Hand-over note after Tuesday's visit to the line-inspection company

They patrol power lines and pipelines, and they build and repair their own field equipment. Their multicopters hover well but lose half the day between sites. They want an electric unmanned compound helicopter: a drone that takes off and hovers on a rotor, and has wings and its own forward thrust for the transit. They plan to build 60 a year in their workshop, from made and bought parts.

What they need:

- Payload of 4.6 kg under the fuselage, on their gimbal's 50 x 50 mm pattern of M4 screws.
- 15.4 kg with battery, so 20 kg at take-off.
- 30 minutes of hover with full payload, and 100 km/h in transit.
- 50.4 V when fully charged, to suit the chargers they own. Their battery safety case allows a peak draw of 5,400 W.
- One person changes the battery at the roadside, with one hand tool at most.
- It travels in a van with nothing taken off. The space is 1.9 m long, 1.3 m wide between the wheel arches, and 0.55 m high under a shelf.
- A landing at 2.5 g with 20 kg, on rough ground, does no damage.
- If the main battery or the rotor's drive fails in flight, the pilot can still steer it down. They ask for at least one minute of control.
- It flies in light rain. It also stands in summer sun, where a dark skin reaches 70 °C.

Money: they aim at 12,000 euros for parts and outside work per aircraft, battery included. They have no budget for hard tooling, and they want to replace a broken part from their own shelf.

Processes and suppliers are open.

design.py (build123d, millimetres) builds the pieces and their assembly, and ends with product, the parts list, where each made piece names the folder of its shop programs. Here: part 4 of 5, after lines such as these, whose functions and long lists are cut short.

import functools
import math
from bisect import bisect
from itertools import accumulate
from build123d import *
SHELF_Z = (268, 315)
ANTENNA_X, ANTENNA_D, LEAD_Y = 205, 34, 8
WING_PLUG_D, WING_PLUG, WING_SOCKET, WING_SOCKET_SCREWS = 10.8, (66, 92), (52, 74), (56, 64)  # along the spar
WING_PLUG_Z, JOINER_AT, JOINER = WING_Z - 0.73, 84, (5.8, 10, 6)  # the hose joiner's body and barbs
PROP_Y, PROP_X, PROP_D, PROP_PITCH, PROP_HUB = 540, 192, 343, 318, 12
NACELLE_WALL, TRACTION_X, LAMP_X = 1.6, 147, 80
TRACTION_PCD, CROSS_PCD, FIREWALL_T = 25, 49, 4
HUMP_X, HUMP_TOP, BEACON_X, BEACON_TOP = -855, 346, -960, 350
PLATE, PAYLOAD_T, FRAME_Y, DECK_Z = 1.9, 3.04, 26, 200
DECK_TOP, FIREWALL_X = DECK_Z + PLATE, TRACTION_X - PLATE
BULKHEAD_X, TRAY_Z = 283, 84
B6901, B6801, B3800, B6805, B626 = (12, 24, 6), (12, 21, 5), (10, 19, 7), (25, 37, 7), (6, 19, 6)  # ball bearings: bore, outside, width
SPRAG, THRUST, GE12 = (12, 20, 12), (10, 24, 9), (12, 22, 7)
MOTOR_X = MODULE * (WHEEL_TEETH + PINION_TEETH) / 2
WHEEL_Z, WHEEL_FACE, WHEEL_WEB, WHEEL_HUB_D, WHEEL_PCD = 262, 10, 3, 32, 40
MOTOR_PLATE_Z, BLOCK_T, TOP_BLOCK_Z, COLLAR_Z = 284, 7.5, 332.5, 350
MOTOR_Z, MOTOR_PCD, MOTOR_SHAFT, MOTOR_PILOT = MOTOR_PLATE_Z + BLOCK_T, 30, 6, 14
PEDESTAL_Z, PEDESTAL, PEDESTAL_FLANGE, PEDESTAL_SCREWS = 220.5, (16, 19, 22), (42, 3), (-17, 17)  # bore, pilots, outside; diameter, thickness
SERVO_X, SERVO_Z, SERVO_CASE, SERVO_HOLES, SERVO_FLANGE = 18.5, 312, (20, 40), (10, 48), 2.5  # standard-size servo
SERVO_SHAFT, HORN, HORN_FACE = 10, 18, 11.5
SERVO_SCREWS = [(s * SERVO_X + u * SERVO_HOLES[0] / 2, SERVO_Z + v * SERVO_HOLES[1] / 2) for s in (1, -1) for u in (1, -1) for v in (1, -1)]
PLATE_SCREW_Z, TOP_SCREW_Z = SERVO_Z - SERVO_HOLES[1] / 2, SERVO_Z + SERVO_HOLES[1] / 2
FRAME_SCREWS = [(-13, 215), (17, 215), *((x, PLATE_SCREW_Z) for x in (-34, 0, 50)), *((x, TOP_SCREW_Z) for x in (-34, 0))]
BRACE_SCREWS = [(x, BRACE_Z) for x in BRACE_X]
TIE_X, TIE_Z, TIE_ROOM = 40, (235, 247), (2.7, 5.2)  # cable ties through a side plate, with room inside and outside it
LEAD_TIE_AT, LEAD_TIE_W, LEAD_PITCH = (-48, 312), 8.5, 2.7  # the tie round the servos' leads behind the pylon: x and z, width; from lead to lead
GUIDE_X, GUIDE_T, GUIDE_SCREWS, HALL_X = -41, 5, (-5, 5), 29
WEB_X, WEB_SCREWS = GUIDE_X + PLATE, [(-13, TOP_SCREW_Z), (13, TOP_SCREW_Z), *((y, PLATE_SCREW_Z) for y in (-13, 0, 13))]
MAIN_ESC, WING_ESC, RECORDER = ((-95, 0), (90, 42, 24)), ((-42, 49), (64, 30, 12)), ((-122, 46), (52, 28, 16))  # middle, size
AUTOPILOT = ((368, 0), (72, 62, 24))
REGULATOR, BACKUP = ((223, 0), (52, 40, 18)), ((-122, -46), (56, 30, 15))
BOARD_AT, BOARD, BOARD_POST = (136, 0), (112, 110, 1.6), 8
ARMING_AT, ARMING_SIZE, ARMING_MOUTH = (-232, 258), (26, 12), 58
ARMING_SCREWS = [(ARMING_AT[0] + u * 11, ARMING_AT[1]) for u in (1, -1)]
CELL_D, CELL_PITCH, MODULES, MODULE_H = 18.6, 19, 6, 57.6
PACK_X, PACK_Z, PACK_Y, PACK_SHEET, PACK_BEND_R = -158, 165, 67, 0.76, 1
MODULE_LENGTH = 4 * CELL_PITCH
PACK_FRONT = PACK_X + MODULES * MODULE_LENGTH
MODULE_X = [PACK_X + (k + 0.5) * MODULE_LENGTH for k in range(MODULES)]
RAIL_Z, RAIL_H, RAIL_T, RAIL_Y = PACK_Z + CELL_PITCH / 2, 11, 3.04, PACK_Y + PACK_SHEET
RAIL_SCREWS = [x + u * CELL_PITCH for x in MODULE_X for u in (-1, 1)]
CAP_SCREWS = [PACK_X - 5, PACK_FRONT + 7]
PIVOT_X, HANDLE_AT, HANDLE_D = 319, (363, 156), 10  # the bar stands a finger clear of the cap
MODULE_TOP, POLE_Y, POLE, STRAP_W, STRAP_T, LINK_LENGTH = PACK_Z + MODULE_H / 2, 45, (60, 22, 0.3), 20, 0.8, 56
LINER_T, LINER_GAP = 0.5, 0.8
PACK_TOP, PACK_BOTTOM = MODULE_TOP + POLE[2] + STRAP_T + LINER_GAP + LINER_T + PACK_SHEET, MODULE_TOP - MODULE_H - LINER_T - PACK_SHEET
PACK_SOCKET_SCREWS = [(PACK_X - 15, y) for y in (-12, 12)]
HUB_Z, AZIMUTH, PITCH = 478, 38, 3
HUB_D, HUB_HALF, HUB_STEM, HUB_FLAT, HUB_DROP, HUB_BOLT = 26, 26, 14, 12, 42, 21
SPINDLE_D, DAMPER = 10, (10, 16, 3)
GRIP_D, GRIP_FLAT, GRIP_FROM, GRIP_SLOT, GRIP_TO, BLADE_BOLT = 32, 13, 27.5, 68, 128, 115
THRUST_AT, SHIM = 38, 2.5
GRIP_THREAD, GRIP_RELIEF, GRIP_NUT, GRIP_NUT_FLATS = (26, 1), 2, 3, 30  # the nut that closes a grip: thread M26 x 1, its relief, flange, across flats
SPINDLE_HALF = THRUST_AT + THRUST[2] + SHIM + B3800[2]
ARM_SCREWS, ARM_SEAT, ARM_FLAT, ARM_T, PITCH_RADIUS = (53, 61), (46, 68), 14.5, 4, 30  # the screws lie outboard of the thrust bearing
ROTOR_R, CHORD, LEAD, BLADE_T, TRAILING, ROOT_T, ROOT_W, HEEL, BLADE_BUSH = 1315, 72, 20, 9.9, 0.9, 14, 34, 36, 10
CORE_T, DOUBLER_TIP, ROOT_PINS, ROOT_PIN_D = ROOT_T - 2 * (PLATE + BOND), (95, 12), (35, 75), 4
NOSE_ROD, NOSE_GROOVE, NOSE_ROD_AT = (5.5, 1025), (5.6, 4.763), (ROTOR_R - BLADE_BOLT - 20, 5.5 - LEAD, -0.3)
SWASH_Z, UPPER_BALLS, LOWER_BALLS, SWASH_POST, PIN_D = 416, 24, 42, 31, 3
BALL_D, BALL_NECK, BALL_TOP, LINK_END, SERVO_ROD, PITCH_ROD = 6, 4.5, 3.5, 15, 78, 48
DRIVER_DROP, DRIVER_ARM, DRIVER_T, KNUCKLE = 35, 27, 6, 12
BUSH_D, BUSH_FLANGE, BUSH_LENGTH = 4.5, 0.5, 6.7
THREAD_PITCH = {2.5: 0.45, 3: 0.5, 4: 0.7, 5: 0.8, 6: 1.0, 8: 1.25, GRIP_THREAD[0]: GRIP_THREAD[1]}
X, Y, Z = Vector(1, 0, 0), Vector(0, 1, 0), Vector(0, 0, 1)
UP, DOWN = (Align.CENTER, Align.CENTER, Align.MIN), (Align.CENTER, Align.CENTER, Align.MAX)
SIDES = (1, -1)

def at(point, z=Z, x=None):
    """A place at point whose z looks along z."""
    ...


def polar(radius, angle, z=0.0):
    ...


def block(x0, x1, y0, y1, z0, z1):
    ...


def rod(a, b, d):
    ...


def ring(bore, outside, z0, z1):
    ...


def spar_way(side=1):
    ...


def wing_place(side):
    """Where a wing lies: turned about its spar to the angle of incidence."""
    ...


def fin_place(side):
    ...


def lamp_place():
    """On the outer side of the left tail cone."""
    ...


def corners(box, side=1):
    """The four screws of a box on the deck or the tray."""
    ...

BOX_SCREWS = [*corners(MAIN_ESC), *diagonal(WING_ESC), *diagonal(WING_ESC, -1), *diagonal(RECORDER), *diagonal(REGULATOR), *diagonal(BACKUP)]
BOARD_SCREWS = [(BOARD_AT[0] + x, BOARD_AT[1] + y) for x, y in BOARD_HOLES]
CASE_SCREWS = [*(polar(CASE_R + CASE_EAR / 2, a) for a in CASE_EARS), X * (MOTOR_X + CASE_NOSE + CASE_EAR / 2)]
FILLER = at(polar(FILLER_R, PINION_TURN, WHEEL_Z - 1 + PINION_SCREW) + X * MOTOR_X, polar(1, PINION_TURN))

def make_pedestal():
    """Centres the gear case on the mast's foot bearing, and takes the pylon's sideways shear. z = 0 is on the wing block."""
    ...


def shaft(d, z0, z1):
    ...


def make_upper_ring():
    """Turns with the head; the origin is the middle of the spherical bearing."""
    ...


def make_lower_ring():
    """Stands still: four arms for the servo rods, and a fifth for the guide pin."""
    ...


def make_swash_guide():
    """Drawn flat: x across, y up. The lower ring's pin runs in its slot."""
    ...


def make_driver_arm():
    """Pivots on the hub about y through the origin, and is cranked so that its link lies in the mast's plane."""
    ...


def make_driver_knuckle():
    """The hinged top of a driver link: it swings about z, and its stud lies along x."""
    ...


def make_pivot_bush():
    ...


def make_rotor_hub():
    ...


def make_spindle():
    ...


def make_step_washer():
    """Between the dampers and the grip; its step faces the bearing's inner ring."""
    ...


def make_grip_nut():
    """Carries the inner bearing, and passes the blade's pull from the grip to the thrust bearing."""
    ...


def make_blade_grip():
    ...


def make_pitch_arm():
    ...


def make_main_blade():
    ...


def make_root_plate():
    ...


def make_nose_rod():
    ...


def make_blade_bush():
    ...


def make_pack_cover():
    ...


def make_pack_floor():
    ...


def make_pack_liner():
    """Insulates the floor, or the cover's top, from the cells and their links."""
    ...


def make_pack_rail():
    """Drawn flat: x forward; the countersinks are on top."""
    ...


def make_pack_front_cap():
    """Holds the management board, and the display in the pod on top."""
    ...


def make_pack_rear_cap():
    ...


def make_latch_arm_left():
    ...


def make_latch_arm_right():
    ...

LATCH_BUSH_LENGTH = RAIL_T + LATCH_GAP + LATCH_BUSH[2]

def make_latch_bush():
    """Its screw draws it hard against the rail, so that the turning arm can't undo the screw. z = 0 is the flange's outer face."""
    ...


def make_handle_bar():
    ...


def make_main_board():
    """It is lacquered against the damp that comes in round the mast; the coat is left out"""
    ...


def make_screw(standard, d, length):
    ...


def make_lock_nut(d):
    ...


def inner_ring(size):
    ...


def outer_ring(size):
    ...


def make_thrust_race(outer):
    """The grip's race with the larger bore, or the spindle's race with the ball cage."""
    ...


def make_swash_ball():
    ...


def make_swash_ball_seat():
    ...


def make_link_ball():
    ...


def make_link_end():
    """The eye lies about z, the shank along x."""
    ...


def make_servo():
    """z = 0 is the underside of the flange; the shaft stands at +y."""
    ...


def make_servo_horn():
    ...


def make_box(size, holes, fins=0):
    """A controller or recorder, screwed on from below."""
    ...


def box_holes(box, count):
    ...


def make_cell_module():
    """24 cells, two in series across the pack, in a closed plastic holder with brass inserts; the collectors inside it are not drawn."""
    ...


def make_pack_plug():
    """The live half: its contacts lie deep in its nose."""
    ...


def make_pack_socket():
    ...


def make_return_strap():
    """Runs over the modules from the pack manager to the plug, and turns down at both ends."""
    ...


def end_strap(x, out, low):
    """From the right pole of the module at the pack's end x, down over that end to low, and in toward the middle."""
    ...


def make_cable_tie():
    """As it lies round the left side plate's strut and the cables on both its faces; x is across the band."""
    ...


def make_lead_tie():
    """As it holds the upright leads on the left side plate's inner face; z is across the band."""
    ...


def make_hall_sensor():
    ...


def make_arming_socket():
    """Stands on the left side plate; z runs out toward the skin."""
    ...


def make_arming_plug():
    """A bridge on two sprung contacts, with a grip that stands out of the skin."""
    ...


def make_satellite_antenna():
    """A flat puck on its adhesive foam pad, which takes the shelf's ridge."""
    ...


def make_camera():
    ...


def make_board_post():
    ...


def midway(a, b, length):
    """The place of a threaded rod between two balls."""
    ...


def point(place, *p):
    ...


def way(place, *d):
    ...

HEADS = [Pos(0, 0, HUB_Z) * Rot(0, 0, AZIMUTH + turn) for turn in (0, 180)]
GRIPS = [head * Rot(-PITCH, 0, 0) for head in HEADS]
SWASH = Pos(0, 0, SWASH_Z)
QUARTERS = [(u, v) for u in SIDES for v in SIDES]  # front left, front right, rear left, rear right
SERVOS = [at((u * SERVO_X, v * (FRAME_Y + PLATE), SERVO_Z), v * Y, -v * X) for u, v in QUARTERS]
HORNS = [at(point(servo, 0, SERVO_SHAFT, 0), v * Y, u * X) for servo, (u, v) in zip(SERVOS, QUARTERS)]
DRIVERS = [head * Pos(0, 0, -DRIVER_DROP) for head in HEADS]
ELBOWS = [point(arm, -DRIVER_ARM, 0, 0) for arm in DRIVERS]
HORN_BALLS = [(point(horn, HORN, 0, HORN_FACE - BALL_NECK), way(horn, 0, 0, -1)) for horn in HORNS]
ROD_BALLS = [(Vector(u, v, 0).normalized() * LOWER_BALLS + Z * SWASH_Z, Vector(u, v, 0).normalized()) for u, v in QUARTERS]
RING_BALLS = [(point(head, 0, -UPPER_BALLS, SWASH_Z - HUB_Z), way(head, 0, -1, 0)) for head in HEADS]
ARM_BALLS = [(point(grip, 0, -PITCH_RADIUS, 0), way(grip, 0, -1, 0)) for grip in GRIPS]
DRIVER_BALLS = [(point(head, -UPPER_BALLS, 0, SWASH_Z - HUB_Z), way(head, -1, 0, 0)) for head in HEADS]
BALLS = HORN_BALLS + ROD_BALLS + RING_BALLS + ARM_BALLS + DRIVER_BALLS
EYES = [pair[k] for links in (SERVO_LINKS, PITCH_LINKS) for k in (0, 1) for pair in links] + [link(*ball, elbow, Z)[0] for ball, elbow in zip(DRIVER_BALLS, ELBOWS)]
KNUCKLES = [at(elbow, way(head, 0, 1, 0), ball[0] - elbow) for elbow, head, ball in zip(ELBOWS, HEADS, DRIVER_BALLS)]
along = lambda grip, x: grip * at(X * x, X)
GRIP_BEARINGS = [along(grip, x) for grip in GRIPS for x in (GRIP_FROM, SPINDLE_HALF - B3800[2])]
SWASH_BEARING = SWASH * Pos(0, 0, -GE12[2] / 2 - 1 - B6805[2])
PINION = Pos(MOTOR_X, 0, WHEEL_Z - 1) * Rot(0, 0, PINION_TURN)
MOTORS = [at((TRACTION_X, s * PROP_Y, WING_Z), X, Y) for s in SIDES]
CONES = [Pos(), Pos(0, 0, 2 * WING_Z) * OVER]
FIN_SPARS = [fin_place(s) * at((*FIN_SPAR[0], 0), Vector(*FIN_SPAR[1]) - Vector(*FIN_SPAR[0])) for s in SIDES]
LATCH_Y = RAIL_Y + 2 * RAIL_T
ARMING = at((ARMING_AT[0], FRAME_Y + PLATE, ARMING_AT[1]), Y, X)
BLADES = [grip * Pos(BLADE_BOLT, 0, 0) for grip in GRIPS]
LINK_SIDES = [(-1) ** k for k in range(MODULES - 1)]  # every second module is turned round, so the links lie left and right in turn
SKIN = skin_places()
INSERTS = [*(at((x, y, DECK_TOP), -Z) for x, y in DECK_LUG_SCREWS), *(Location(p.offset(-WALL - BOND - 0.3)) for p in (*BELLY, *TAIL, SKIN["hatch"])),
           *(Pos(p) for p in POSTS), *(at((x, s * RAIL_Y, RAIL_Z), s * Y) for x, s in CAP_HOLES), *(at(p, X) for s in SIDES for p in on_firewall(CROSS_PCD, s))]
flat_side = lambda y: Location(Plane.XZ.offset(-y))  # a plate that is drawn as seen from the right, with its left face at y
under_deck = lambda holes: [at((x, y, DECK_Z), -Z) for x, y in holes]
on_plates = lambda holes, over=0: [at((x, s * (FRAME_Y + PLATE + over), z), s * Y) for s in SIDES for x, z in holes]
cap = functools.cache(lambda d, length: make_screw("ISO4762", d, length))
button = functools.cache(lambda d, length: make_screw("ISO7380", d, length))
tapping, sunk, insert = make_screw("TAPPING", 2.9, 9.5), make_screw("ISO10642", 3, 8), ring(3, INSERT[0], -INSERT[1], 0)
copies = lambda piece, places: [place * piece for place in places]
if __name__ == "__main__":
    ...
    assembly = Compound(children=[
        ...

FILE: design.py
        Pos(0, 0, PEDESTAL_Z) * make_pedestal(),  # Pedestal-1
        *copies(cap(3, 8), [Pos(0, y, PEDESTAL_Z + PEDESTAL_FLANGE[1]) for y in PEDESTAL_SCREWS]),  # Pedestal screw
        # servos, swashplate and links
        *copies(make_servo(), SERVOS),  # Servo
        *copies(make_servo_horn(), HORNS),  # Servo horn
        *copies(cap(3, 10), on_plates(SERVO_SCREWS, SERVO_FLANGE)),  # Servo screw
        Location(Plane.YZ.offset(GUIDE_X - GUIDE_T)) * make_swash_guide(),  # Swash guide-1
        *copies(cap(3, 12), [at((GUIDE_X - GUIDE_T, y, TOP_SCREW_Z), -X) for y in GUIDE_SCREWS]),  # Guide screw
        SWASH * make_swash_ball(),  # Swash ball-1
        SWASH * make_swash_ball_seat(),  # Swash ball seat-1
        SWASH * Rot(0, 0, AZIMUTH) * make_upper_ring(),  # Upper ring-1
        SWASH * make_lower_ring(),  # Lower ring-1
        SWASH_BEARING * inner_ring(B6805),  # Swash bearing inner-1
        SWASH_BEARING * outer_ring(B6805),  # Swash bearing outer-1
        SWASH * at(-X * SWASH_POST, -X) * rod((0, 0, 0), Z * 20, PIN_D),  # Guide pin-1
        *copies(make_link_ball(), [at(p, axis) for p, axis in BALLS]),  # Link ball
        *copies(make_link_end(), EYES),  # Link end
        *copies(cap(2.5, 12), [at(p + axis * BALL_TOP, axis) for p, axis in BALLS[:4]]),  # Horn ball screw
        *copies(cap(2.5, 14), [at(p + axis * BALL_TOP, axis) for p, axis in BALLS[4:]]),  # Ball screw
        *copies(rod((0, 0, 0), -Z * SERVO_ROD, 3), [midway(a[0], b[0], SERVO_ROD) for a, b in zip(HORN_BALLS, ROD_BALLS)]),  # Servo rod
        *copies(rod((0, 0, 0), -Z * PITCH_ROD, 3), [midway(a[0], b[0], PITCH_ROD) for a, b in zip(RING_BALLS, ARM_BALLS)]),  # Pitch rod
        *copies(make_driver_arm(), DRIVERS),  # Driver arm
        *copies(make_driver_knuckle(), KNUCKLES),  # Driver knuckle
        *copies(rod((0, 0, 0), -Z * 12, 3), [knuckle * at(X * (KNUCKLE - 5.5), -X) for knuckle in KNUCKLES]),  # Driver stud
        *copies(make_pivot_bush(), [arm * at(-Y * HUB_FLAT, -Y) for arm in DRIVERS] + [k * Pos(0, 0, -DRIVER_T / 2 - BUSH_FLANGE) for k in KNUCKLES]),  # Pivot bush
        *copies(cap(3, 12), [arm * at(-Y * (HUB_FLAT + BUSH_LENGTH), -Y) for arm in DRIVERS] + [k * Pos(0, 0, BUSH_LENGTH - DRIVER_T / 2 - BUSH_FLANGE) for k in KNUCKLES]),  # Pivot screw
        # rotor head
        HEADS[0] * make_rotor_hub(),  # Rotor hub-1
        HEADS[0] * at((0, HUB_FLAT, -HUB_BOLT), Y) * cap(4, 30),  # Hub bolt-1
        HEADS[0] * at((0, -HUB_FLAT, -HUB_BOLT), -Y) * make_lock_nut(4),  # Hub nut-1
        along(HEADS[0], 0) * make_spindle(),  # Spindle-1
        *copies(ring(*DAMPER[:2], 0, DAMPER[2]), [along(head, HUB_HALF - k * DAMPER[2]) for head in HEADS for k in (3, 2, 1)]),  # Damper
        *copies(make_step_washer(), [along(head, HUB_HALF) for head in HEADS]),  # Step washer
        *copies(make_blade_grip(), GRIPS),  # Blade grip
        *copies(make_grip_nut(), [along(grip, 0) for grip in GRIPS]),  # Grip nut
        *copies(inner_ring(B3800), GRIP_BEARINGS),  # Grip bearing inner
        *copies(outer_ring(B3800), GRIP_BEARINGS),  # Grip bearing outer
        *copies(make_thrust_race(False), [along(grip, THRUST_AT) for grip in GRIPS]),  # Thrust race inboard
        *copies(make_thrust_race(True), [along(grip, THRUST_AT) for grip in GRIPS]),  # Thrust race outboard
        *copies(ring(SPINDLE_D + 0.1, 12.8, 0, SHIM), [along(grip, THRUST_AT + THRUST[2]) for grip in GRIPS]),  # Shim
        *copies(ring(6.4, 12, 0, 1.6), [along(head, SPINDLE_HALF) for head in HEADS]),  # Spindle washer
        *copies(cap(6, 12), [along(head, SPINDLE_HALF + 1.6) for head in HEADS]),  # Spindle screw
        *copies(make_pitch_arm(), GRIPS),  # Pitch arm
        *copies(button(3, 8), [grip * at((x, -ARM_FLAT - ARM_T, 0), -Y) for grip in GRIPS for x in ARM_SCREWS]),  # Arm screw
        *copies(make_main_blade(), BLADES),  # Main blade
        *copies(make_root_plate(), [blade * Pos(0, 0, z) for blade in BLADES for z in (ROOT_T / 2 - PLATE, -ROOT_T / 2)]),  # Root plate
        *copies(shaft(ROOT_PIN_D, 0, ROOT_T), [blade * Pos(x, 0, -ROOT_T / 2) for blade in BLADES for x in ROOT_PINS]),  # Root pin
        *copies(make_blade_bush(), [grip * Pos(BLADE_BOLT, 0, 0.05 - ROOT_T / 2) for grip in GRIPS]),  # Blade bush
        *copies(make_nose_rod(), [grip * Pos(BLADE_BOLT, 0, 0) * at(NOSE_ROD_AT, -X) for grip in GRIPS]),  # Nose rod
        *copies(button(6, 35), [grip * Pos(BLADE_BOLT, 0, GRIP_FLAT) for grip in GRIPS]),  # Blade bolt
        *copies(make_lock_nut(6), [grip * at((BLADE_BOLT, 0, -GRIP_FLAT), -Z) for grip in GRIPS]),  # Blade nut
        # electrics
        Pos(*BOARD_AT, DECK_TOP + BOARD_POST) * make_main_board(),  # Main board-1
        *copies(make_board_post(), [Pos(x, y, DECK_TOP) for x, y in BOARD_SCREWS]),  # Board post
        *copies(button(3, 5), under_deck(BOARD_SCREWS) + [Pos(x, y, DECK_TOP + BOARD_POST + BOARD[2]) for x, y in BOARD_SCREWS]),  # Board screw
        Pos(*MAIN_ESC[0], DECK_TOP) * make_box(MAIN_ESC[1], box_holes(MAIN_ESC, 4), 7),  # Main controller-1
        *copies(make_box(WING_ESC[1], box_holes(WING_ESC, 2), 5), [Pos(WING_ESC[0][0], s * WING_ESC[0][1], DECK_TOP) for s in SIDES]),  # Traction controller
        Pos(*RECORDER[0], DECK_TOP) * make_box(RECORDER[1], box_holes(RECORDER, 2)),  # Recorder-1
        Pos(*REGULATOR[0], DECK_TOP) * make_box(REGULATOR[1], box_holes(REGULATOR, 2), 6),  # Servo regulator-1
        Pos(*BACKUP[0], DECK_TOP) * make_box(BACKUP[1], box_holes(BACKUP, 2)),  # Backup battery-1
        *copies(button(3, 6), under_deck(BOX_SCREWS)),  # Box screw
        at((*AUTOPILOT[0], TRAY_Z), -Z, X) * make_box(AUTOPILOT[1], box_holes(AUTOPILOT, 4)),  # Autopilot-1
        *copies(button(3, 6), [Pos(x, y, TRAY_Z + PLATE) for x, y in corners(AUTOPILOT)]),  # Autopilot screw
        Location(SKIN["camera"]) * make_camera(),  # Camera-1
        Pos(ANTENNA_X, 0, SHELF_Z[1]) * make_satellite_antenna(),  # Front antenna-1
        Pos(HUMP_X, 0, HUMP_TOP - 1.5) * block(-12.5, 12.5, -12.5, 12.5, -8, 0),  # Rear antenna-1
        Pos(BEACON_X, 0, BEACON_TOP - 1.5) * block(-11, 11, -11, 11, -5, 0),  # Modem antenna-1
        Pos(HALL_X, 0, TOP_BLOCK_Z + BLOCK_T) * make_hall_sensor(),  # Speed sensor-1
        *copies(cap(3, 8), [Pos(HALL_X, y, TOP_BLOCK_Z + BLOCK_T + 2.5) for y in (-7, 7)]),  # Sensor screw
        ARMING * make_arming_socket(),  # Arming socket-1
        ARMING * Pos(0, 0, ARMING_MOUTH - FRAME_Y - PLATE) * make_arming_plug(),  # Arming plug-1
        *copies(button(3, 6), [at((x, FRAME_Y, z), -Y) for x, z in ARMING_SCREWS]),  # Arming screw
        *copies(make_cable_tie(), [Pos(u * TIE_X, 0, 0) * Rot(0, 0, turn) for turn in (0, 180) for u in SIDES]),  # Cable tie
        *copies(make_lead_tie(), [Pos(LEAD_TIE_AT[0], 0, LEAD_TIE_AT[1]) * Rot(0, 0, turn) for turn in (0, 180)]),  # Lead tie
        Pos() * make_pack_socket(),  # Pack socket-1
        *copies(cap(3, 8), [Pos(x, y, DECK_TOP) for x, y in PACK_SOCKET_SCREWS]),  # Socket screw
        # battery
        *copies(make_cell_module(), [Pos(x, 0, PACK_Z) for x in MODULE_X]),  # Cell module
        *copies(Box(*POLE, align=UP), [Pos(x, s * POLE_Y, MODULE_TOP) for x in MODULE_X for s in SIDES]),  # Module pole
        *copies(Box(LINK_LENGTH, STRAP_W, STRAP_T, align=UP), [Pos(x + MODULE_LENGTH / 2, s * POLE_Y, MODULE_TOP + POLE[2]) for x, s in zip(MODULE_X, LINK_SIDES)]),  # Module link
        Pos() * end_strap(PACK_X, -1, 172),  # Plus strap-1
        Pos() * end_strap(PACK_FRONT, 1, 155),  # Minus strap-1
        Pos() * make_return_strap(),  # Return strap-1
        Pos() * make_pack_cover(),  # Pack cover-1
        Pos((PACK_X + PACK_FRONT) / 2, 0, PACK_BOTTOM) * make_pack_floor(),  # Pack floor-1
        *copies(make_pack_liner(), [Pos((PACK_X + PACK_FRONT) / 2, 0, z) for z in (PACK_BOTTOM + PACK_SHEET, PACK_TOP - PACK_SHEET - LINER_T)]),  # Pack liner
        *copies(make_pack_rail(), [at((0, s * RAIL_Y, RAIL_Z), s * Y, X) for s in SIDES]),  # Pack rail
        *copies(sunk, [at((x, s * (RAIL_Y + RAIL_T), RAIL_Z), s * Y) for s in SIDES for x in (*RAIL_SCREWS, *CAP_SCREWS)]),  # Rail screw
        Pos() * make_pack_front_cap(),  # Pack front cap-1
        Pos() * make_pack_rear_cap(),  # Pack rear cap-1
        Pos() * make_pack_plug(),  # Pack plug-1
        Pos(335, 0, PACK_Z) * block(-14, 0, -50, 50, -28, 28),  # Pack manager-1
        Pos(318, 0, 226.5) * block(-8.8, 8.8, -31.8, 31.8, 0, 1.4),  # Pack display-1
        Pos(PIVOT_X, 0, RAIL_Z) * flat_side(LATCH_Y) * make_latch_arm_left(),  # Latch arm left-1
        Pos(PIVOT_X, 0, RAIL_Z) * flat_side(RAIL_T - LATCH_Y) * make_latch_arm_right(),  # Latch arm right-1
        at((HANDLE_AT[0], 0, HANDLE_AT[1]), Y) * make_handle_bar(),  # Handle bar-1
        *copies(make_screw("ISO10642", 4, 10), [at((HANDLE_AT[0], s * LATCH_Y, HANDLE_AT[1]), s * Y) for s in SIDES]),  # Handle screw
        *copies(ring(4, 5, -8, 0), [at((PIVOT_X, s * RAIL_Y, RAIL_Z), s * Y) for s in SIDES]),  # Latch insert
        *copies(ring(6.4, 12, 0, 0.5), [at((PIVOT_X, s * LATCH_Y, RAIL_Z), s * Y) for s in SIDES]),  # Latch washer
        *copies(make_latch_bush(), [at((PIVOT_X, s * (RAIL_Y + RAIL_T + LATCH_BUSH_LENGTH), RAIL_Z), -s * Y) for s in SIDES]),  # Latch bush
        *copies(button(4, 16), [at((PIVOT_X, s * (RAIL_Y + RAIL_T + LATCH_BUSH_LENGTH), RAIL_Z), s * Y) for s in SIDES]),  # Latch screw
    ])

    # ============================================================ the product
    def of(name, *numbers):
        return [f"{name}-{k}" for k in numbers]

    def upto(name, count):
        return of(name, *range(1, count + 1))

    def made(name, material, finish, **more):
        return {name: {"folder": name.lower().replace(" ", "_"), "material": material, "finish": finish, **more}}

    def bought(name, what, finish="black plastic", grams=None, threads=(), material=None):
        more = {"grams": grams, "threads": list(threads), "material": material}
        return {name: {"bought": what, "finish": finish, **{k: v for k, v in more.items() if v}}}

    def standard(what, *names, finish="blackened steel"):
        return {name: {"bought": what, "finish": finish} for name in names}

    def thread(d, start, to, male=False):
        return {"male": male, "d": d, "pitch": THREAD_PITCH[d], "from": list(Vector(start)), "to": list(Vector(to))}

    def box_threads(box, count):
        return [thread(3, (x, y, 0), (x, y, 6)) for x, y in box_holes(box, count)]

    def motor_threads(d, pcd, depth):
        return [thread(d, polar(pcd / 2, 45 + 90 * k), polar(pcd / 2, 45 + 90 * k, depth)) for k in range(4)]

    def put(names, way=None, travel=None, **more):
        step = {"put": [names] if isinstance(names, str) else names, **more}
        return step if way is None else {**step, "from": list(Vector(way)), "travel": travel}

    def group(name, steps, way=None, travel=None, **more):
        return [{"group": name, "steps": steps}, put("@" + name, way, travel, **more)]

    def hinge(name, on, moves, where, axis, **more):
        return {"name": name, "type": "hinge", "on": on, "moves": moves, "at": list(Vector(where)), "axis": list(Vector(axis)), **more}

    def ball(name, on, moves, where, axis, **more):
        return {**hinge(name, on, moves, where, axis, **more), "type": "ball"}

    def joined(how, first, *others):
        return [[first, other, how] for other in others]

    def bearing(name, k):
        return [f"{name} inner-{k}", f"{name} outer-{k}"]

    def eye(k):
        return [f"Link ball-{k}", f"Link end-{k}"]

    BLUE, CARBON, SILVER, BLACK = "#1456a8 paint", "#1c1e22 paint", "aluminium", "black anodised aluminium"
    WEAVE, NYLON, AL6061, AL7075 = "#2b3644 paint", "black plastic", "aluminium 6061-T6", "aluminium 7075-T6"
    MAIN_MOTOR, TRACTION_MOTOR = "brushless outrunner motor 4548 with fan and long shaft, 270 rpm/V, 50 V 3000 W, 2.3 Nm continuous", "brushless outrunner motor 3522, 250 rpm/V, 50 V 1200 W"
    SERVO, BALL_LINK = "sealed brushless servo, standard size, 8 V 3.5 Nm, with horn", "ball link M3 with 6 mm ball"
    CELL_MODULE = "lithium-ion module 2S12P of 18650 cells, 7.2 V 42 Ah, 120 A, 150 A peak, with thermistor and solder poles"
    pieces = {}
    for entry in (
        *(made(n, "ASA", BLUE) for n in ("Fuselage left", "Fuselage right", "Fairing lid")),
        *(made(n, "ASA", "#5d93cf paint") for n in ("Fin skin A", "Fin skin B")),
        *(made(n, "ASA", CARBON) for n in ("Belly left", "Belly right", "Lower nose", "Boom left", "Boom right")),
        *(made(n, "ASA", WEAVE) for n in ("Nose hatch", "Wing skin A", "Wing skin B")),
        *(made(n, "PA12", NYLON) for n in ("Rear lug left", "Rear lug right", "Belly lip left", "Belly lip right", "Hatch lug", "Hatch tongue", "Tongue keeper",
                                           "Nose post", "Camera post", "Keel", "Boom spigot", "Root rib", "Middle rib", "Cross block", "Pitot mount", "Pack rear cap",
                                           "Rear crown strap", "Front crown strap", "Rear belly strap", "Middle belly strap", "Front belly strap",
                                           "Front former", "Rear former", "Upper fin rib", "Lower fin rib")),
        *(made(n, "PA12", CARBON) for n in ("Tail plug", "Antenna hump", "Camera blister")),
        *(made(n, "PA12", WEAVE) for n in ("Nacelle left", "Nacelle right", "Tail cone", "Pack front cap")),
        *(made(n, "PA12", "#5d93cf paint") for n in ("Tail saddle", "Fin shoe")),
        *(made(n, "PA12", "#2f7fe0 plastic") for n in ("Foot", "Antenna cap")),
        *(made(n, AL6061, BLACK) for n in ("Side plate", "Deck", "Bulkhead", "Avionics tray", "Payload plate", "Motor cross", "Handle bar", "Driver knuckle",
                                           "Pylon web", "Tail brace", "Nose strut", "Nut plate", "Root plate", "Boom yoke")),
        *(made(n, AL7075, BLACK) for n in ("Spar root", "Fin spar")),
        *(made(n, AL6061, SILVER) for n in ("Hard point", "Wing block", "Motor plate", "Top block", "Lower spacer", "Upper spacer", "Mast collar",
                                            "Latch arm left", "Latch arm right", "Gear case", "Pedestal", "Nose block")),
        *(made(n, AL7075, SILVER) for n in ("Wheel hub", "Lower ring", "Driver arm", "Rotor hub", "Pitch arm")),
        made("Blade grip", AL7075, SILVER, threads=[thread(GRIP_THREAD[0], X * (GRIP_FROM + GRIP_NUT), X * (THRUST_AT + 1))]),
        made("Grip nut", AL7075, SILVER, threads=[thread(GRIP_THREAD[0], Z * THRUST_AT, Z * (GRIP_FROM + GRIP_NUT + 1.5), True)]),
        made("Upper ring", AL7075, "#b3203a anodised aluminium"), made("Leg bow", AL6061, CARBON), made("Pack rail", AL6061, "#27405f anodised aluminium"),
        *(made(n, "aluminium 5052-H32", BLACK) for n in ("Pack cover", "Pack floor")),
        *(made(n, "acetal (POM)", NYLON) for n in ("Bay guide", "Swash guide")), made("Main wheel", "alloy steel 42CrMo4", "blackened steel"),
        *(made(n, "alloy steel 42CrMo4", "steel") for n in ("Mast", "Spindle")), made("Pinion", "case-hardening steel 16MnCr5", "blackened steel"),
        *(made(n, "stainless steel 303", "stainless steel") for n in ("Mast washer", "Step washer")),
        *(made(n, "brass C360", "brass") for n in ("Pivot bush", "Blade bush", "Latch bush", "Nose rod")),
        made("Main blade", "spruce", "#3f6c9e paint"), made("Main board", "FR4", "green"), made("Pack liner", "PC V0", NYLON),
        standard("INSERT M3x5", "Insert", finish="brass"), standard("INSERT M4x8", "Latch insert", finish="brass"),
        standard("ISO7380 M3x5", "Board screw"), standard("ISO7380 M3x6", "Belly screw", "Lug screw", "Box screw", "Autopilot screw", "Arming screw", "Wing socket screw", "Traction screw"),
        standard("ISO7380 M3x8", "Deck screw", "Arm screw"), standard("ISO7380 M4x8", "Ear bolt"), standard("ISO7380 M3x10", "Nose block screw"), standard("ISO7380 M4x12", "Motor screw"),
        standard("ISO7380 M4x16", "Leg bolt", "Latch screw"), standard("ISO7380 M4x25", "Spar bolt"), standard("ISO10642 M4x10", "Handle screw", finish="stainless steel"),
        # The plain shank passes through both cheeks: 72 MPa of shear and 390 MPa of bending at 1,000 rpm
        bought("Blade bolt", "shanked blade bolt M6 x 35, class 12.9, plain for 25", "blackened steel", 9, [thread(6, -Z * 35, -Z * 25, True)]),
        standard("ISO4762 M2.5x12", "Horn ball screw"), standard("ISO4762 M2.5x14", "Ball screw", finish="stainless steel"),
        standard("ISO4762 M3x6", "Hatch screw", "Lower nose screw", finish="stainless steel"),
        standard("ISO4762 M3x6", "Firewall screw"), standard("ISO4762 M3x8", "Frame screw", "Sensor screw", "Socket screw", "Wheel screw", "Web screw", "Brace screw", "Pedestal screw"),
        standard("ISO4762 M3x10", "Tail screw", "Servo screw"), standard("ISO4762 M3x25", "Case screw"), standard("ISO4762 M4x16", "Strut bolt"),
        standard("ISO4762 M3x12", "Bay screw", "Payload screw", "Pivot screw", "Guide screw"), standard("ISO4762 M4x10", "Hard point bolt", "Bulkhead bolt"),
        standard("ISO4762 M4x30", "Hub bolt"), standard("ISO4762 M4x65", "Boom bolt"),
        standard("ISO4762 M6x12", "Mast screw", "Spindle screw"), standard("ISO10642 M3x8", "Rail screw", finish="stainless steel"),
        standard("TAPPING 2.9x9.5", "Keeper screw", "Cross block screw"), standard("ISO4026 M3x3", "Pinion screw"), standard("ISO4026 M4x6", "Collar screw"), standard("ISO7380 M4x6", "Filler screw"),
        standard("ISO10511 M4", "Hub nut", finish="zinc steel"), standard("ISO7040 M6", "Blade nut", finish="zinc steel"),
        standard("ISO7040 M8", "Propeller nut", finish="stainless steel"), bought("Propeller washer", "propeller washer 8.4 x 22 x 1.6", "aluminium", 1.4),
        standard("ISO7089 M6", "Spindle washer", finish="steel"), standard("DIN137 M6", "Latch washer", finish="stainless steel"),
        standard("ISO2338 3x20", "Guide pin", finish="steel"), standard("ISO2338 3x10", "Case dowel", finish="steel"), standard("ISO2338 4x14", "Root pin", finish="blackened steel"),
        standard("MAGNET 4x2", "Magnet", finish="nickel"),
        *(standard(f"ROD M3x{length}", name, finish="stainless steel") for name, length in (("Servo rod", SERVO_ROD), ("Pitch rod", PITCH_ROD), ("Driver stud", 12))),
        *(standard(f"BEARING {size}", f"{name} inner", f"{name} outer", finish="steel")
          for name, size in (("Mast bearing", 6901), ("Wheel bearing", 6801), ("Swash bearing", 6805), ("Pinion bearing", 626))),
        *(bought(n, "double-row angular contact ball bearing 3800, 10 x 19 x 7", "steel", 4) for n in ("Grip bearing inner", "Grip bearing outer")),
        *(bought(n, "thrust ball bearing 51100, 10 x 24 x 9, 14 kN static", "steel", 10) for n in ("Thrust race inboard", "Thrust race outboard")),
        *(bought(n, "sprag freewheel 12 x 20 x 12, 40 Nm", "steel", 8) for n in ("Freewheel sprags", "Freewheel cup")),
        *(bought(n, "spherical plain bearing GE12, with a sliding bore", "steel", 8) for n in ("Swash ball", "Swash ball seat")),
        bought("Shim", "spacer ring 10 x 13 x 2.5", "steel", 1), bought("Damper", "head damper ring 10 x 16 x 3, 90 Shore", "black rubber", 0.5, material="rubber NBR"),
        bought("Link ball", BALL_LINK, "steel", 0.8), bought("Link end", BALL_LINK, grams=0.6, threads=[thread(3, X * LINK_END, X * (LINK_END - 8.5))]),
        bought("Servo", SERVO, grams=68), bought("Servo horn", SERVO, "aluminium", 6, [thread(2.5, (HORN, 0, HORN_FACE), (HORN, 0, HORN_FACE + 4))]),
        bought("Main stator", MAIN_MOTOR, "copper", 468, motor_threads(4, MOTOR_PCD, 7)), bought("Main motor rotor", MAIN_MOTOR, BLACK, 272),
        bought("Traction stator", TRACTION_MOTOR, "copper", 135, motor_threads(3, TRACTION_PCD, 5)),
        bought("Traction rotor", TRACTION_MOTOR, BLACK, 85, [thread(8, Z * (PROP_X - TRACTION_X + 24), Z * (PROP_X - TRACTION_X + 10), True)]),
        *(bought(f"Propeller {side}", f"propeller 13.5 x 12.5 inch, {hand}-hand", "#85867f plastic", 36, material="PA6-GF30") for side, hand in (("left", "right"), ("right", "left"))),
        bought("Cable tie", "cable tie 2.5 x 100, UV-proof", grams=0.3), bought("Lead tie", "cable tie 2.5 x 60, UV-proof", grams=0.2),
        bought("Wing plug", "sealed five-way plug 60 V 40 A", grams=7), bought("Hose joiner", "hose joiner 2 mm, barbed", "white plastic", 0.5),
        bought("Wing socket", "sealed five-way socket 60 V 40 A", grams=9, threads=[thread(3, (DECK_TOP - WING_PLUG_Z, 0, s), (DECK_TOP - WING_PLUG_Z + 5, 0, s)) for s in WING_SOCKET_SCREWS]),
        bought("Main controller", "sealed brushless motor controller 60 V 120 A with governor, input power limit and CAN", BLACK, 170, box_threads(MAIN_ESC, 4)),
        bought("Traction controller", "sealed reversing brushless motor controller 60 V 40 A with input power limit and CAN", BLACK, 50, box_threads(WING_ESC, 2)),
        bought("Recorder", "flight data recorder, CAN, 8 V 1 W", "orange paint", 35, box_threads(RECORDER, 2)),
        bought("Servo regulator", "servo regulator 60 V to 8.4 V, 25 A, 50 A peak, with backup input and its 2S charger", BLACK, 74, box_threads(REGULATOR, 2)),
        bought("Backup battery", "backup battery 2S 7.4 V 0.85 Ah 35 A, cased, with protection, thermistor and switch input", grams=62, threads=box_threads(BACKUP, 2)),
        bought("Boom spar", "carbon fibre tube 45 x 43 x 650, roll-wrapped, plies at 0 and 45 degrees", "black plastic", 139, material="carbon fibre"),
        bought("Wing spar", "carbon fibre tube 14 x 10 x 500, pull-wound, 130 GPa, ground to 13.95", "black plastic", 58, material="carbon fibre"),
        bought("Antenna coupler", "SMA coupler", "brass", 3), bought("Blanking plug", "blanking plug for a 10 mm hole", "black rubber", 0.4, material="rubber EPDM"),
        bought("Autopilot", "autopilot with two inertial units, RTK receivers, airspeed sensor, modem and flight termination, 8 V 6 W", BLACK, 190, box_threads(AUTOPILOT, 4)),
        bought("Camera", "pilot camera 14 mm, 8 V 1 W", grams=8), bought("Front antenna", "satellite antenna puck 34 mm with adhesive pad", "#3b4652 plastic", 14),
        bought("Rear antenna", "satellite patch antenna 25 x 25", "white plastic", 16), bought("Modem antenna", "4G patch antenna 22 x 22", "white plastic", 6),
        bought("Speed sensor", "Hall speed sensor 5 V", grams=4), bought("Pitot tube", "pitot tube 4 mm", "stainless steel", 5),
        bought("Red lamp", "navigation LED lamp, red, 8 V 1 W", "#d05050 plastic", 3), bought("Green lamp", "navigation LED lamp, green, 8 V 1 W", "#6fd08c plastic", 3),
        bought("Arming socket", "anti-spark arming socket 60 V 160 A", grams=24, threads=[thread(3, (x - ARMING_AT[0], 0, 0), (x - ARMING_AT[0], 0, 6)) for x, _ in ARMING_SCREWS]),
        bought("Arming plug", "anti-spark arming plug 60 V 160 A", "yellow plastic", 14),
        bought("Pack socket", "blind-mate battery socket 60 V 160 A", grams=30, threads=[thread(3, (x, y, DECK_Z), (x, y, DECK_Z - 7)) for x, y in PACK_SOCKET_SCREWS]),
        bought("Pack plug", "blind-mate battery plug 60 V 160 A", grams=16),
        bought("Board post", "hexagon spacer M3 x 8", "brass", 1.4, [thread(3, (0, 0, 0), Z * BOARD_POST)]),
        bought("Cell module", CELL_MODULE, "#3f8f6b plastic", 1163,
               [thread(3, (u * CELL_PITCH, s * PACK_Y, RAIL_Z - PACK_Z), (u * CELL_PITCH, s * (PACK_Y - 5.5), RAIL_Z - PACK_Z)) for u in SIDES for s in SIDES]),
        bought("Module pole", CELL_MODULE, "nickel", 3.5, material="copper"),
        bought("Module link", "nickel-plated copper bus link 56 x 20 x 0.8", "nickel", 8, material="copper"),
        *(bought(name, f"copper bus strap 20 x 0.8, bent, {pole} end", "copper", 15, material="copper") for name, pole in (("Plus strap", "plus"), ("Minus strap", "minus"))),
        bought("Return strap", "insulated copper bus strap 20 x 0.8", "copper", 75, material="copper"),
        bought("Pack manager", "battery management and protection module 12S 150 A with current sensor, 175 A fuse and main switch", "green plastic", 110),
        bought("Pack display", "electronic paper display 64 x 18", "light grey plastic", 4),
    ):
        pieces.update(entry)

    # Links are numbered: 1 to 4 on the horns, 5 to 8 on the lower ring, 9 and 10 on the upper ring, 11 and 12 on the pitch arms, 13 and 14 under the drivers
    ball_screw = lambda k: f"Horn ball screw-{k}" if k <= 4 else f"Ball screw-{k - 4}"
    balls = lambda *numbers: [name for k in numbers for name in (f"Link ball-{k}", ball_screw(k))]
    bodies = {
        "airframe": ["Deck-1"],
        "main wheel": ["Main wheel-1", "Wheel hub-1", "Freewheel cup-1", *upto("Wheel screw", 6), *upto("Wheel bearing outer", 2)],
        "main motor": ["Main motor rotor-1", "Pinion-1", "Pinion screw-1", "Pinion bearing inner-1"],
        "rotor": ["Mast-1", "Mast washer-1", "Mast screw-1", "Lower spacer-1", "Upper spacer-1", "Mast collar-1", "Collar screw-1", "Magnet-1", "Freewheel sprags-1",
                  *upto("Mast bearing inner", 3), *upto("Wheel bearing inner", 2), "Rotor hub-1", "Hub bolt-1", "Hub nut-1", "Spindle-1", *upto("Damper", 6),
                  *upto("Grip bearing inner", 4), *(c for n in ("Step washer", "Thrust race outboard", "Shim", "Spindle washer", "Spindle screw", "Pivot bush", "Pivot screw") for c in upto(n, 2))],
        "swash ball": ["Swash ball-1"],
        "upper ring": ["Upper ring-1", "Swash ball seat-1", "Swash bearing inner-1", *balls(9, 10, 13, 14)],
        "lower ring": ["Lower ring-1", "Swash bearing outer-1", "Guide pin-1", *balls(5, 6, 7, 8)],
        "latch": ["Handle bar-1", "Latch arm left-1", "Latch arm right-1", *upto("Handle screw", 2)],
    }
    LAG = [-139.5, 134]  # a blade folds until its root meets the pitch arm or the grip
    joints = [
        # The mast turns in the frame's bearings, and the wheel in its own on the mast; the freewheel lets the rotor overrun the wheel, and locks the other way
        hinge("main drive", "airframe", "main wheel", Z * WHEEL_Z, -Z),
        hinge("freewheel", "main wheel", "rotor", Z * WHEEL_Z, -Z, holds_by=["Freewheel sprags-1", "Freewheel cup-1"]),
        hinge("main motor", "airframe", "main motor", (MOTOR_X, 0, MOTOR_Z), -Z),
        {**hinge("collective", "rotor", "swash ball", Z * SWASH_Z, Z, range=[-8, 8]), "type": "slide"},
        ball("cyclic", "swash ball", "upper ring", Z * SWASH_Z, Z, range=[-10, 10]),
        hinge("swash bearing", "upper ring", "lower ring", Z * SWASH_Z, Z),
        hinge("battery latch", "airframe", "latch", (PIVOT_X, 0, RAIL_Z), -Y, range=[0, 10], holds_by=["Latch washer-1", "Latch arm left-1"]),
    ]
    # The guide pin also slides in and out of its slot and rocks in it, so that the swashplate tilts fore and aft as well as sideways
    loops = [{"between": ["airframe", "lower ring"], "type": "slot", "at": [GUIDE_X - GUIDE_T / 2, 0, SWASH_Z], "axis": [1, 0, 0], "along": [0, 0, 1]}]
    # The main motor gives 2.3 Nm for good and 2.8 Nm at 80 A, through 10 to 1; the rotor hovers at 960 rpm, where a blade pulls with 3.8 kN, and may reach 1,000 (4.1 kN)
    drives = [{"joint": "main drive", "by": ["Main stator-1", "Main motor rotor-1"], "rated": 22, "peak": 27, "speed": 6000}]
    for k, (u, v) in enumerate(QUARTERS, 1):
        bodies[f"horn {k}"] = [f"Servo horn-{k}", *balls(k)]
        bodies[f"servo rod {k}"] = [f"Servo rod-{k}", *of("Link end", k, k + 4)]
        joints += [hinge(f"servo {k}", "airframe", f"horn {k}", HORNS[k - 1].position, -u * Y, range=[-27, 27]),
                   ball(f"servo rod {k}", f"horn {k}", f"servo rod {k}", HORN_BALLS[k - 1][0], way(EYES[k - 1], 1, 0, 0), range={"tilt": [-15, 15], "lean": [-30, 30], "turn": [-15, 15]})]
        loops.append({"between": [f"servo rod {k}", "lower ring"], "type": "ball", "at": list(ROD_BALLS[k - 1][0])})
        drives.append({"joint": f"servo {k}", "by": [f"Servo-{k}", f"Servo horn-{k}"], "rated": 1.2, "peak": 3.5, "speed": 750})
    for k, (head, grip, side) in enumerate(zip(HEADS, GRIPS, ("left", "right")), 1):
        bodies[f"grip {k}"] = [f"Blade grip-{k}", f"Grip nut-{k}", f"Pitch arm-{k}", f"Thrust race inboard-{k}", f"Blade bolt-{k}", f"Blade nut-{k}", *balls(10 + k),
                               *of("Arm screw", 2 * k - 1, 2 * k), *of("Grip bearing outer", 2 * k - 1, 2 * k)]
        bodies[f"blade {k}"] = [f"Main blade-{k}", f"Blade bush-{k}", f"Nose rod-{k}", *of("Root plate", 2 * k - 1, 2 * k), *of("Root pin", 2 * k - 1, 2 * k)]
        bodies[f"pitch link {k}"] = [f"Pitch rod-{k}", *of("Link end", 8 + k, 10 + k)]
        bodies[f"driver arm {k}"] = [f"Driver arm-{k}", f"Pivot bush-{k + 2}", f"Pivot screw-{k + 2}"]
        bodies[f"driver link {k}"] = [f"Driver knuckle-{k}", f"Driver stud-{k}", f"Link end-{12 + k}"]
        bodies[f"{side} propeller"] = [f"Traction rotor-{k}", f"Propeller {side}-1", f"Propeller washer-{k}", f"Propeller nut-{k}"]
        joints += [hinge(f"pitch {k}", "rotor", f"grip {k}", point(head, THRUST_AT, 0, 0), way(head, -1, 0, 0), range=[-15, 15]),
                   hinge(f"lag {k}", f"grip {k}", f"blade {k}", point(grip, BLADE_BOLT, 0, 0), way(grip, 0, 0, 1), range=LAG, holds_by=[f"Blade grip-{k}", f"Root plate-{2 * k}"]),
                   ball(f"pitch link {k}", "upper ring", f"pitch link {k}", RING_BALLS[k - 1][0], way(EYES[7 + k], 1, 0, 0), range=[-15, 15]),
                   hinge(f"driver arm {k}", "rotor", f"driver arm {k}", point(DRIVERS[k - 1], 0, -HUB_FLAT - DRIVER_T / 2, 0), way(head, 0, 1, 0), range=[-28, 28]),
                   hinge(f"driver link {k}", f"driver arm {k}", f"driver link {k}", ELBOWS[k - 1], way(head, 0, 1, 0), range=[-35, 35]),
                   hinge(f"{side} propeller", "airframe", f"{side} propeller", MOTORS[k - 1].position, X)]
        loops += [{"between": [f"pitch link {k}", f"grip {k}"], "type": "ball", "at": list(ARM_BALLS[k - 1][0])},
                  {"between": [f"driver link {k}", "upper ring"], "type": "ball", "at": list(DRIVER_BALLS[k - 1][0])}]
        drives.append({"joint": f"{side} propeller", "by": [f"Traction stator-{k}", f"Traction rotor-{k}"], "rated": 0.8, "peak": 1.15, "speed": 57000})

    HALVES, BOOMS = ("Fuselage left-1", "Fuselage right-1"), ("Boom left-1", "Boom right-1")
    CROWN_STRAPS, BELLY_STRAPS = [f"{n} crown strap-1" for n in ("Rear", "Front")], [f"{n} belly strap-1" for n in ("Rear", "Middle", "Front")]
    INSERT_SEATS = ["Rear lug left", "Belly lip left", "Rear lug right", "Belly lip right", "Rear lug left", "Rear lug right", "Belly lip left", "Belly lip right",
                    *["Tail plug"] * 4, "Hatch lug", "Nose post", "Camera post", *["Pack rear cap"] * 2, *["Pack front cap"] * 2, *["Nacelle left"] * 4, *["Nacelle right"] * 4]
    joins = [
        *joined("glue", *HALVES), *joined("glue", *BOOMS), *joined("glue", "Belly left-1", "Belly right-1"),
        *(j for half in HALVES for j in joined("glue", half, "Fairing lid-1", "Bulkhead-1", "Avionics tray-1", "Hatch lug-1", "Front antenna-1", *CROWN_STRAPS)),
        *(j for half in ("Belly left-1", "Belly right-1") for j in joined("glue", half, *BELLY_STRAPS)),
        *joined("press", HALVES[0], *upto("Blanking plug", 4)), *joined("press", "Arming socket-1", "Arming plug-1"),
        *joined("glue", HALVES[0], "Rear lug left-1", "Belly lip left-1"), *joined("glue", HALVES[1], "Rear lug right-1", "Belly lip right-1"),
        *(j for half in BOOMS for j in joined("glue", half, "Boom spigot-1", "Front former-1", "Rear former-1", "Tail plug-1", "Tail saddle-1", "Antenna hump-1", "Antenna cap-1")),
        *joined("glue", "Nose hatch-1", "Hatch tongue-1"), *joined("glue", "Lower nose-1", "Nose post-1", "Camera post-1", "Camera blister-1"), *joined("glue", "Camera post-1", "Camera-1"),
        *joined("glue", "Antenna hump-1", "Rear antenna-1"), *joined("glue", "Antenna cap-1", "Modem antenna-1"), *joined("glue", "Leg bow-1", "Keel-1", *upto("Foot", 2)),
        *joined("glue", "Pitot mount-1", "Wing skin B-2", "Pitot tube-1"), *joined("glue", "Mast collar-1", "Magnet-1"), *joined("glue", "Root rib-2", "Hose joiner-1"),
        *joined("glue", "Boom spigot-1", *upto("Antenna coupler", 2)), *joined("glue", "Side plate-2", *upto("Nut plate", 2)),
        # With epoxy that holds glass beads, which keep the carbon off the aluminium
        *joined("glue", "Boom spar-1", "Tail plug-1", *upto("Boom yoke", 2)), *([f"Wing spar-{k}", f"Spar root-{k}", "glue"] for k in (1, 2)),
        *([f"Cable tie-{k}", f"Side plate-{(k + 1) // 2}", "tie"] for k in range(1, 5)), *([f"Lead tie-{k}", f"Side plate-{k}", "tie"] for k in (1, 2)),
        *joined("glue", "Pack liner-1", "Pack floor-1", *upto("Cell module", MODULES)), *joined("glue", "Pack cover-1", "Pack liner-2"),
        *joined("glue", "Pack front cap-1", "Pack manager-1", "Pack display-1"), *joined("glue", "Pack rear cap-1", "Pack plug-1"),
        # The poles come bonded to their module's holder
        *(j for k in range(1, MODULES + 1) for j in joined("glue", f"Cell module-{k}", *of("Module pole", 2 * k - 1, 2 * k))),
        *(j for k, s in enumerate(LINK_SIDES, 1) for j in joined("solder", f"Module link-{k}", *of("Module pole", 2 * k - (s > 0), 2 * k + 2 - (s > 0)))),
        *joined("solder", "Plus strap-1", "Module pole-2"), *joined("solder", "Minus strap-1", f"Module pole-{2 * MODULES}"), *joined("glue", "Return strap-1", *upto("Cell module", MODULES)),
        # The inserts are knurled, and melted in with a hot tip
        *([f"Insert-{k}", f"{seat}-1", "press"] for k, seat in enumerate(INSERT_SEATS, 1)), *joined("press", "Pack front cap-1", *upto("Latch insert", 2)),
        *([f"Mast bearing outer-{k}", f"{seat}-1", "press"] for k, seat in enumerate(("Wing block", "Motor plate", "Top block"), 1)),
        *joined("press", "Wheel hub-1", "Freewheel cup-1", *upto("Wheel bearing outer", 2)), *joined("press", "Upper ring-1", "Swash ball seat-1"), *joined("press", "Lower ring-1", "Guide pin-1"),
        *joined("press", "Gear case-1", "Pinion bearing outer-1"), *joined("press", "Motor plate-1", *upto("Case dowel", 2)),
        # Only a push fit, so that the mast can be drawn; balls and spacers keep these rings in their places
        *joined("press", "Mast-1", *of("Mast bearing inner", 2, 3), *upto("Wheel bearing inner", 2)),
        # With retaining compound; every screw in metal that has no lock nut gets threadlocker
        *joined("glue", "Upper ring-1", "Swash bearing inner-1"), *joined("glue", "Lower ring-1", "Swash bearing outer-1"), *joined("glue", "Main motor rotor-1", "Pinion-1", "Pinion bearing inner-1"),
    ]
    for k, side in enumerate(("left", "right"), 1):
        fin_ribs, root_plates, root_pins = [f"{n} fin rib-{k}" for n in ("Upper", "Lower")], of("Root plate", 2 * k - 1, 2 * k), of("Root pin", 2 * k - 1, 2 * k)
        for skin in "AB":
            joins += joined("glue", f"Wing skin {skin}-{k}", f"Root rib-{k}", f"Middle rib-{k}") + joined("glue", f"Fin skin {skin}-{k}", "Tail saddle-1", f"Fin shoe-{k}", *fin_ribs)
        joins += [*joined("glue", f"Wing skin A-{k}", f"Wing skin B-{k}"), *joined("glue", f"Fin skin A-{k}", f"Fin skin B-{k}"),
                  *joined("glue", f"Wing spar-{k}", f"Root rib-{k}", f"Nacelle {side}-1"), *joined("glue", f"Fin spar-{k}", "Tail saddle-1", f"Fin shoe-{k}", *fin_ribs),
                  *joined("glue", f"Tail cone-{k}", f"Nacelle {side}-1", ("Red lamp-1", "Green lamp-1")[k - 1]), *joined("glue", f"Main blade-{k}", f"Blade bush-{k}", f"Nose rod-{k}", *root_plates, *root_pins),
                  *(j for plate in root_plates for j in joined("glue", plate, f"Blade bush-{k}", *root_pins)),
                  *joined("glue", f"Root rib-{k}", f"Wing plug-{k}"), *joined("press", f"Grip nut-{k}", f"Grip bearing outer-{2 * k - 1}")]

    def with_inserts(piece, travel=8):
        """A printed piece, and then its inserts."""
        return [put(f"{piece}-1"), *(put(f"Insert-{k}", way(INSERTS[k - 1], 0, 0, 1), travel) for k, seat in enumerate(INSERT_SEATS, 1) if seat == piece)]

    def each_side(name, count, travel=20):
        """Screws from the left, then as many from the right."""
        return [put(of(name, *range(1 + i * count, 1 + (i + 1) * count)), s * Y, travel) for i, s in enumerate(SIDES)]

    def screw_ball(k):
        return put(ball_screw(k), BALLS[k - 1][1], 16)

    def servo_steps(k):
        up, (u, v) = way(EYES[k - 1], 1, 0, 0), QUARTERS[k - 1]
        return group(f"servo {k}", [put([f"Servo-{k}", f"Servo horn-{k}"]), put(eye(k), -v * Y, 50), screw_ball(k), put(f"Servo rod-{k}", up, 12)], v * Y, 50)

    def grip_steps(k):
        out, (a, b) = way(HEADS[k - 1], 1, 0, 0), (2 * k - 1, 2 * k)
        return [*(put(f"Damper-{3 * k - i}", out, 50) for i in (2, 1, 0)), put(f"Step washer-{k}", out, 40),
                *group(f"grip nut {k}", [put(f"Grip nut-{k}"), put(bearing("Grip bearing", a), -out, 10)], out, 35),
                put([f"Thrust race inboard-{k}", f"Thrust race outboard-{k}"], out, 25), put(f"Shim-{k}", out, 15), put(bearing("Grip bearing", b), out, 12),
                put(f"Spindle washer-{k}", out, 5), put(f"Spindle screw-{k}", out, 16)]

    def fork_steps(k):
        """Once both spindle screws are tight, the grip goes over its bearings and its nut is turned into it."""
        return [put(f"Blade grip-{k}", way(HEADS[k - 1], 1, 0, 0), 40), put(f"Pitch arm-{k}", ARM_BALLS[k - 1][1], 10), put(of("Arm screw", 2 * k - 1, 2 * k), ARM_BALLS[k - 1][1], 14)]

    def link_steps(k):
        out, up = RING_BALLS[k - 1][1], way(EYES[7 + k], 1, 0, 0)
        return [put(of("Pivot bush", k, k + 2), out, 5), put(f"Driver arm-{k}", out, 10), put(f"Pivot screw-{k}", out, 16), put(f"Pivot screw-{k + 2}", -out, 16),
                put(f"Pitch rod-{k}", up, 70), put(eye(10 + k), up, 30), screw_ball(10 + k)]

    def wing_steps(k, s, side):
        low, high, up = f"Wing skin {'BA'[k - 1]}-{k}", f"Wing skin {'AB'[k - 1]}-{k}", way(wing_place(s), 0, 0, 1)
        lamp, four = ("Red lamp-1", "Green lamp-1")[k - 1], range(4 * k - 3, 4 * k + 1)
        joiner = [put("Hose joiner-1", -spar_way(s), 25)] if s < 0 else []
        pitot = [put("Pitot mount-1", (1, 0, 0.35), 50), put("Pitot tube-1", way(wing_place(s), 1, 0, 0), 15)] if s < 0 else []
        return group(f"{side} wing", [
            put(f"Wing spar-{k}"), put(f"Spar root-{k}", -spar_way(s), 35),
            put(f"Middle rib-{k}", spar_way(s), 260), put(f"Root rib-{k}", -spar_way(s), 100), put(f"Wing plug-{k}", -spar_way(s), 25), *joiner,
            *group(f"{side} nacelle", with_inserts(f"Nacelle {side}", 50), spar_way(s), 60), put(low, -up, 30), put(high, up, 30), *pitot,
            *group(f"{side} motor", [put(f"Motor cross-{k}"), put([f"Traction stator-{k}", f"Traction rotor-{k}"], X, 10), put(of("Traction screw", *four), -X, 10)], X, 45),
            put(of("Firewall screw", *four), X, 80),
            *group(f"{side} tail cone", [put(f"Tail cone-{k}"), put(lamp, way(CONES[k - 1] * Location(lamp_place()), 0, 0, 1), 10)], path=[[-4.5, 0, 0], [0, s * 70, 0]]),
        ], spar_way(s), 100)

    def fin_steps(k, s):
        out, up = way(FIN_SPARS[k - 1], 0, 0, 1), way(fin_place(s), 0, 0, 1)
        return [put(f"Fin spar-{k}", out, 55), put(f"Upper fin rib-{k}", out, 280), put(f"Lower fin rib-{k}", out, 190), put(f"Fin shoe-{k}", out, 40),
                put(f"Fin skin A-{k}", up, 20), put(f"Fin skin B-{k}", -up, 20)]

    # In service the battery slides out on its rails, and arming plug, hatch, belly, wings and the boom with its fins come off, each the way it goes in here; they have no joints
    order = [
        put("Wing block-1"), put(bearing("Mast bearing", 1), -Z, 20), put("Mast-1", Z, 20), put("Mast washer-1", -Z, 15), put("Mast screw-1", -Z, 22), put("Lower spacer-1", Z, 260),
        put("Pedestal-1", Z, 260), put(upto("Pedestal screw", 2), Z, 12), *group("gear case", [put("Gear case-1"), put(bearing("Pinion bearing", 1), Z, 20)], Z, 220),
        *group("wheel", [put("Wheel hub-1"), put(["Freewheel sprags-1", "Freewheel cup-1"], Z, 20), put(bearing("Wheel bearing", 1), -Z, 8), put(bearing("Wheel bearing", 2), Z, 8),
                         put("Main wheel-1", Z, 20), put(upto("Wheel screw", 6), Z, 20)], Z, 220),
        put("Upper spacer-1", Z, 200),
        *group("motor", [put("Motor plate-1"), put(bearing("Mast bearing", 2), -Z, 22), put(upto("Case dowel", 2), -Z, 10), put(["Main stator-1", "Main motor rotor-1"], Z, 40),
                         put(upto("Motor screw", 4), -Z, 40), put("Pinion-1", -Z, 32), put("Pinion screw-1", way(PINION, 1, 0, 0), 22)], Z, 220),
        put("Filler screw-1", way(FILLER, 0, 0, 1), 10),
        *group("top block", [put("Top block-1"), put(bearing("Mast bearing", 3), Z, 10)], Z, 140),
        put("Pylon web-1", -X, 10), put(upto("Web screw", len(WEB_SCREWS)), -X, 12), put("Swash guide-1", -X, 10), put(upto("Guide screw", 2), -X, 16),
        *group("collar", [put("Mast collar-1"), put("Magnet-1", X, 5), put("Collar screw-1", -X, 10)], Z, 125),
        put("Speed sensor-1", Y, 40), put(upto("Sensor screw", 2), Z, 22),
        *group("left plate", [put("Side plate-1"), put("Arming socket-1", Y, 10), put(upto("Arming screw", 2), -Y, 10)], Y, 60),
        *group("right plate", [put("Side plate-2"), put(upto("Nut plate", 2), -Y, 10)], -Y, 60),
        put(upto("Case screw", len(CASE_SCREWS)), -Z, 28), *each_side("Frame screw", len(FRAME_SCREWS)),
        put("Tail brace-1", Z, 20), *each_side("Brace screw", len(BRACE_SCREWS)), put([*upto("Cable tie", 4), *upto("Lead tie", 2)], in_place="tied"),
        *(step for k in range(1, 5) for step in servo_steps(k)), *each_side("Servo screw", 8),
        put("Cross block-1", -Z, 40), *each_side("Cross block screw", 2),
        *group("deck", [put("Deck-1"), put(upto("Bay guide", 2), -Z, 10), put(upto("Bay screw", 8), Z, 16), put("Pack socket-1", -Z, 10), put(upto("Socket screw", 2), Z, 12),
                        put(["Main controller-1", "Recorder-1", "Servo regulator-1", "Backup battery-1", "Nose block-1", *upto("Traction controller", 2), *upto("Wing socket", 2), *upto("Board post", 4)], Z, 10),
                        put([*upto("Box screw", len(BOX_SCREWS)), *upto("Wing socket screw", 4), *upto("Board screw", 4), *upto("Nose block screw", 4)], -Z, 12),
                        put("Main board-1", Z, 10), put(of("Board screw", 5, 6, 7, 8), Z, 10)], -Z, 60),
        put([*upto("Deck screw", 4), *upto("Ear bolt", 2), *of("Cross block screw", 5, 6)], -Z, 14),
        *each_side("Nose strut", 1), *each_side("Strut bolt", 2),
        *group("fuselage", [
            put(HALVES[0]), *(step for n in ("Rear lug", "Belly lip") for step in group(f"{n} left", with_inserts(f"{n} left"), -Y, 100)),
            *group("hatch lug", with_inserts("Hatch lug"), -Y, 40),
            put(CROWN_STRAPS, -Y, 20), put("Bulkhead-1", -Y, 110),
            *group("tray", [put("Avionics tray-1"), put("Tongue keeper-1", Z, 10), put(upto("Keeper screw", 2), -Z, 12), put("Autopilot-1", -Z, 10), put(upto("Autopilot screw", 4), Z, 10)], -Y, 110),
            *group("right half", [put(HALVES[1]), *(step for n in ("Rear lug", "Belly lip") for step in group(f"{n} right", with_inserts(f"{n} right"), Y, 100))], -Y, 110),
            put("Fairing lid-1", Z, 10), put("Front antenna-1", Z, 10)], Z, 470),
        put(upto("Bulkhead bolt", 4), X, 14), put(upto("Lug screw", 4), -Z, 10), put("Hard point-1", -Z, 30), put(upto("Hard point bolt", 2), X, 14),
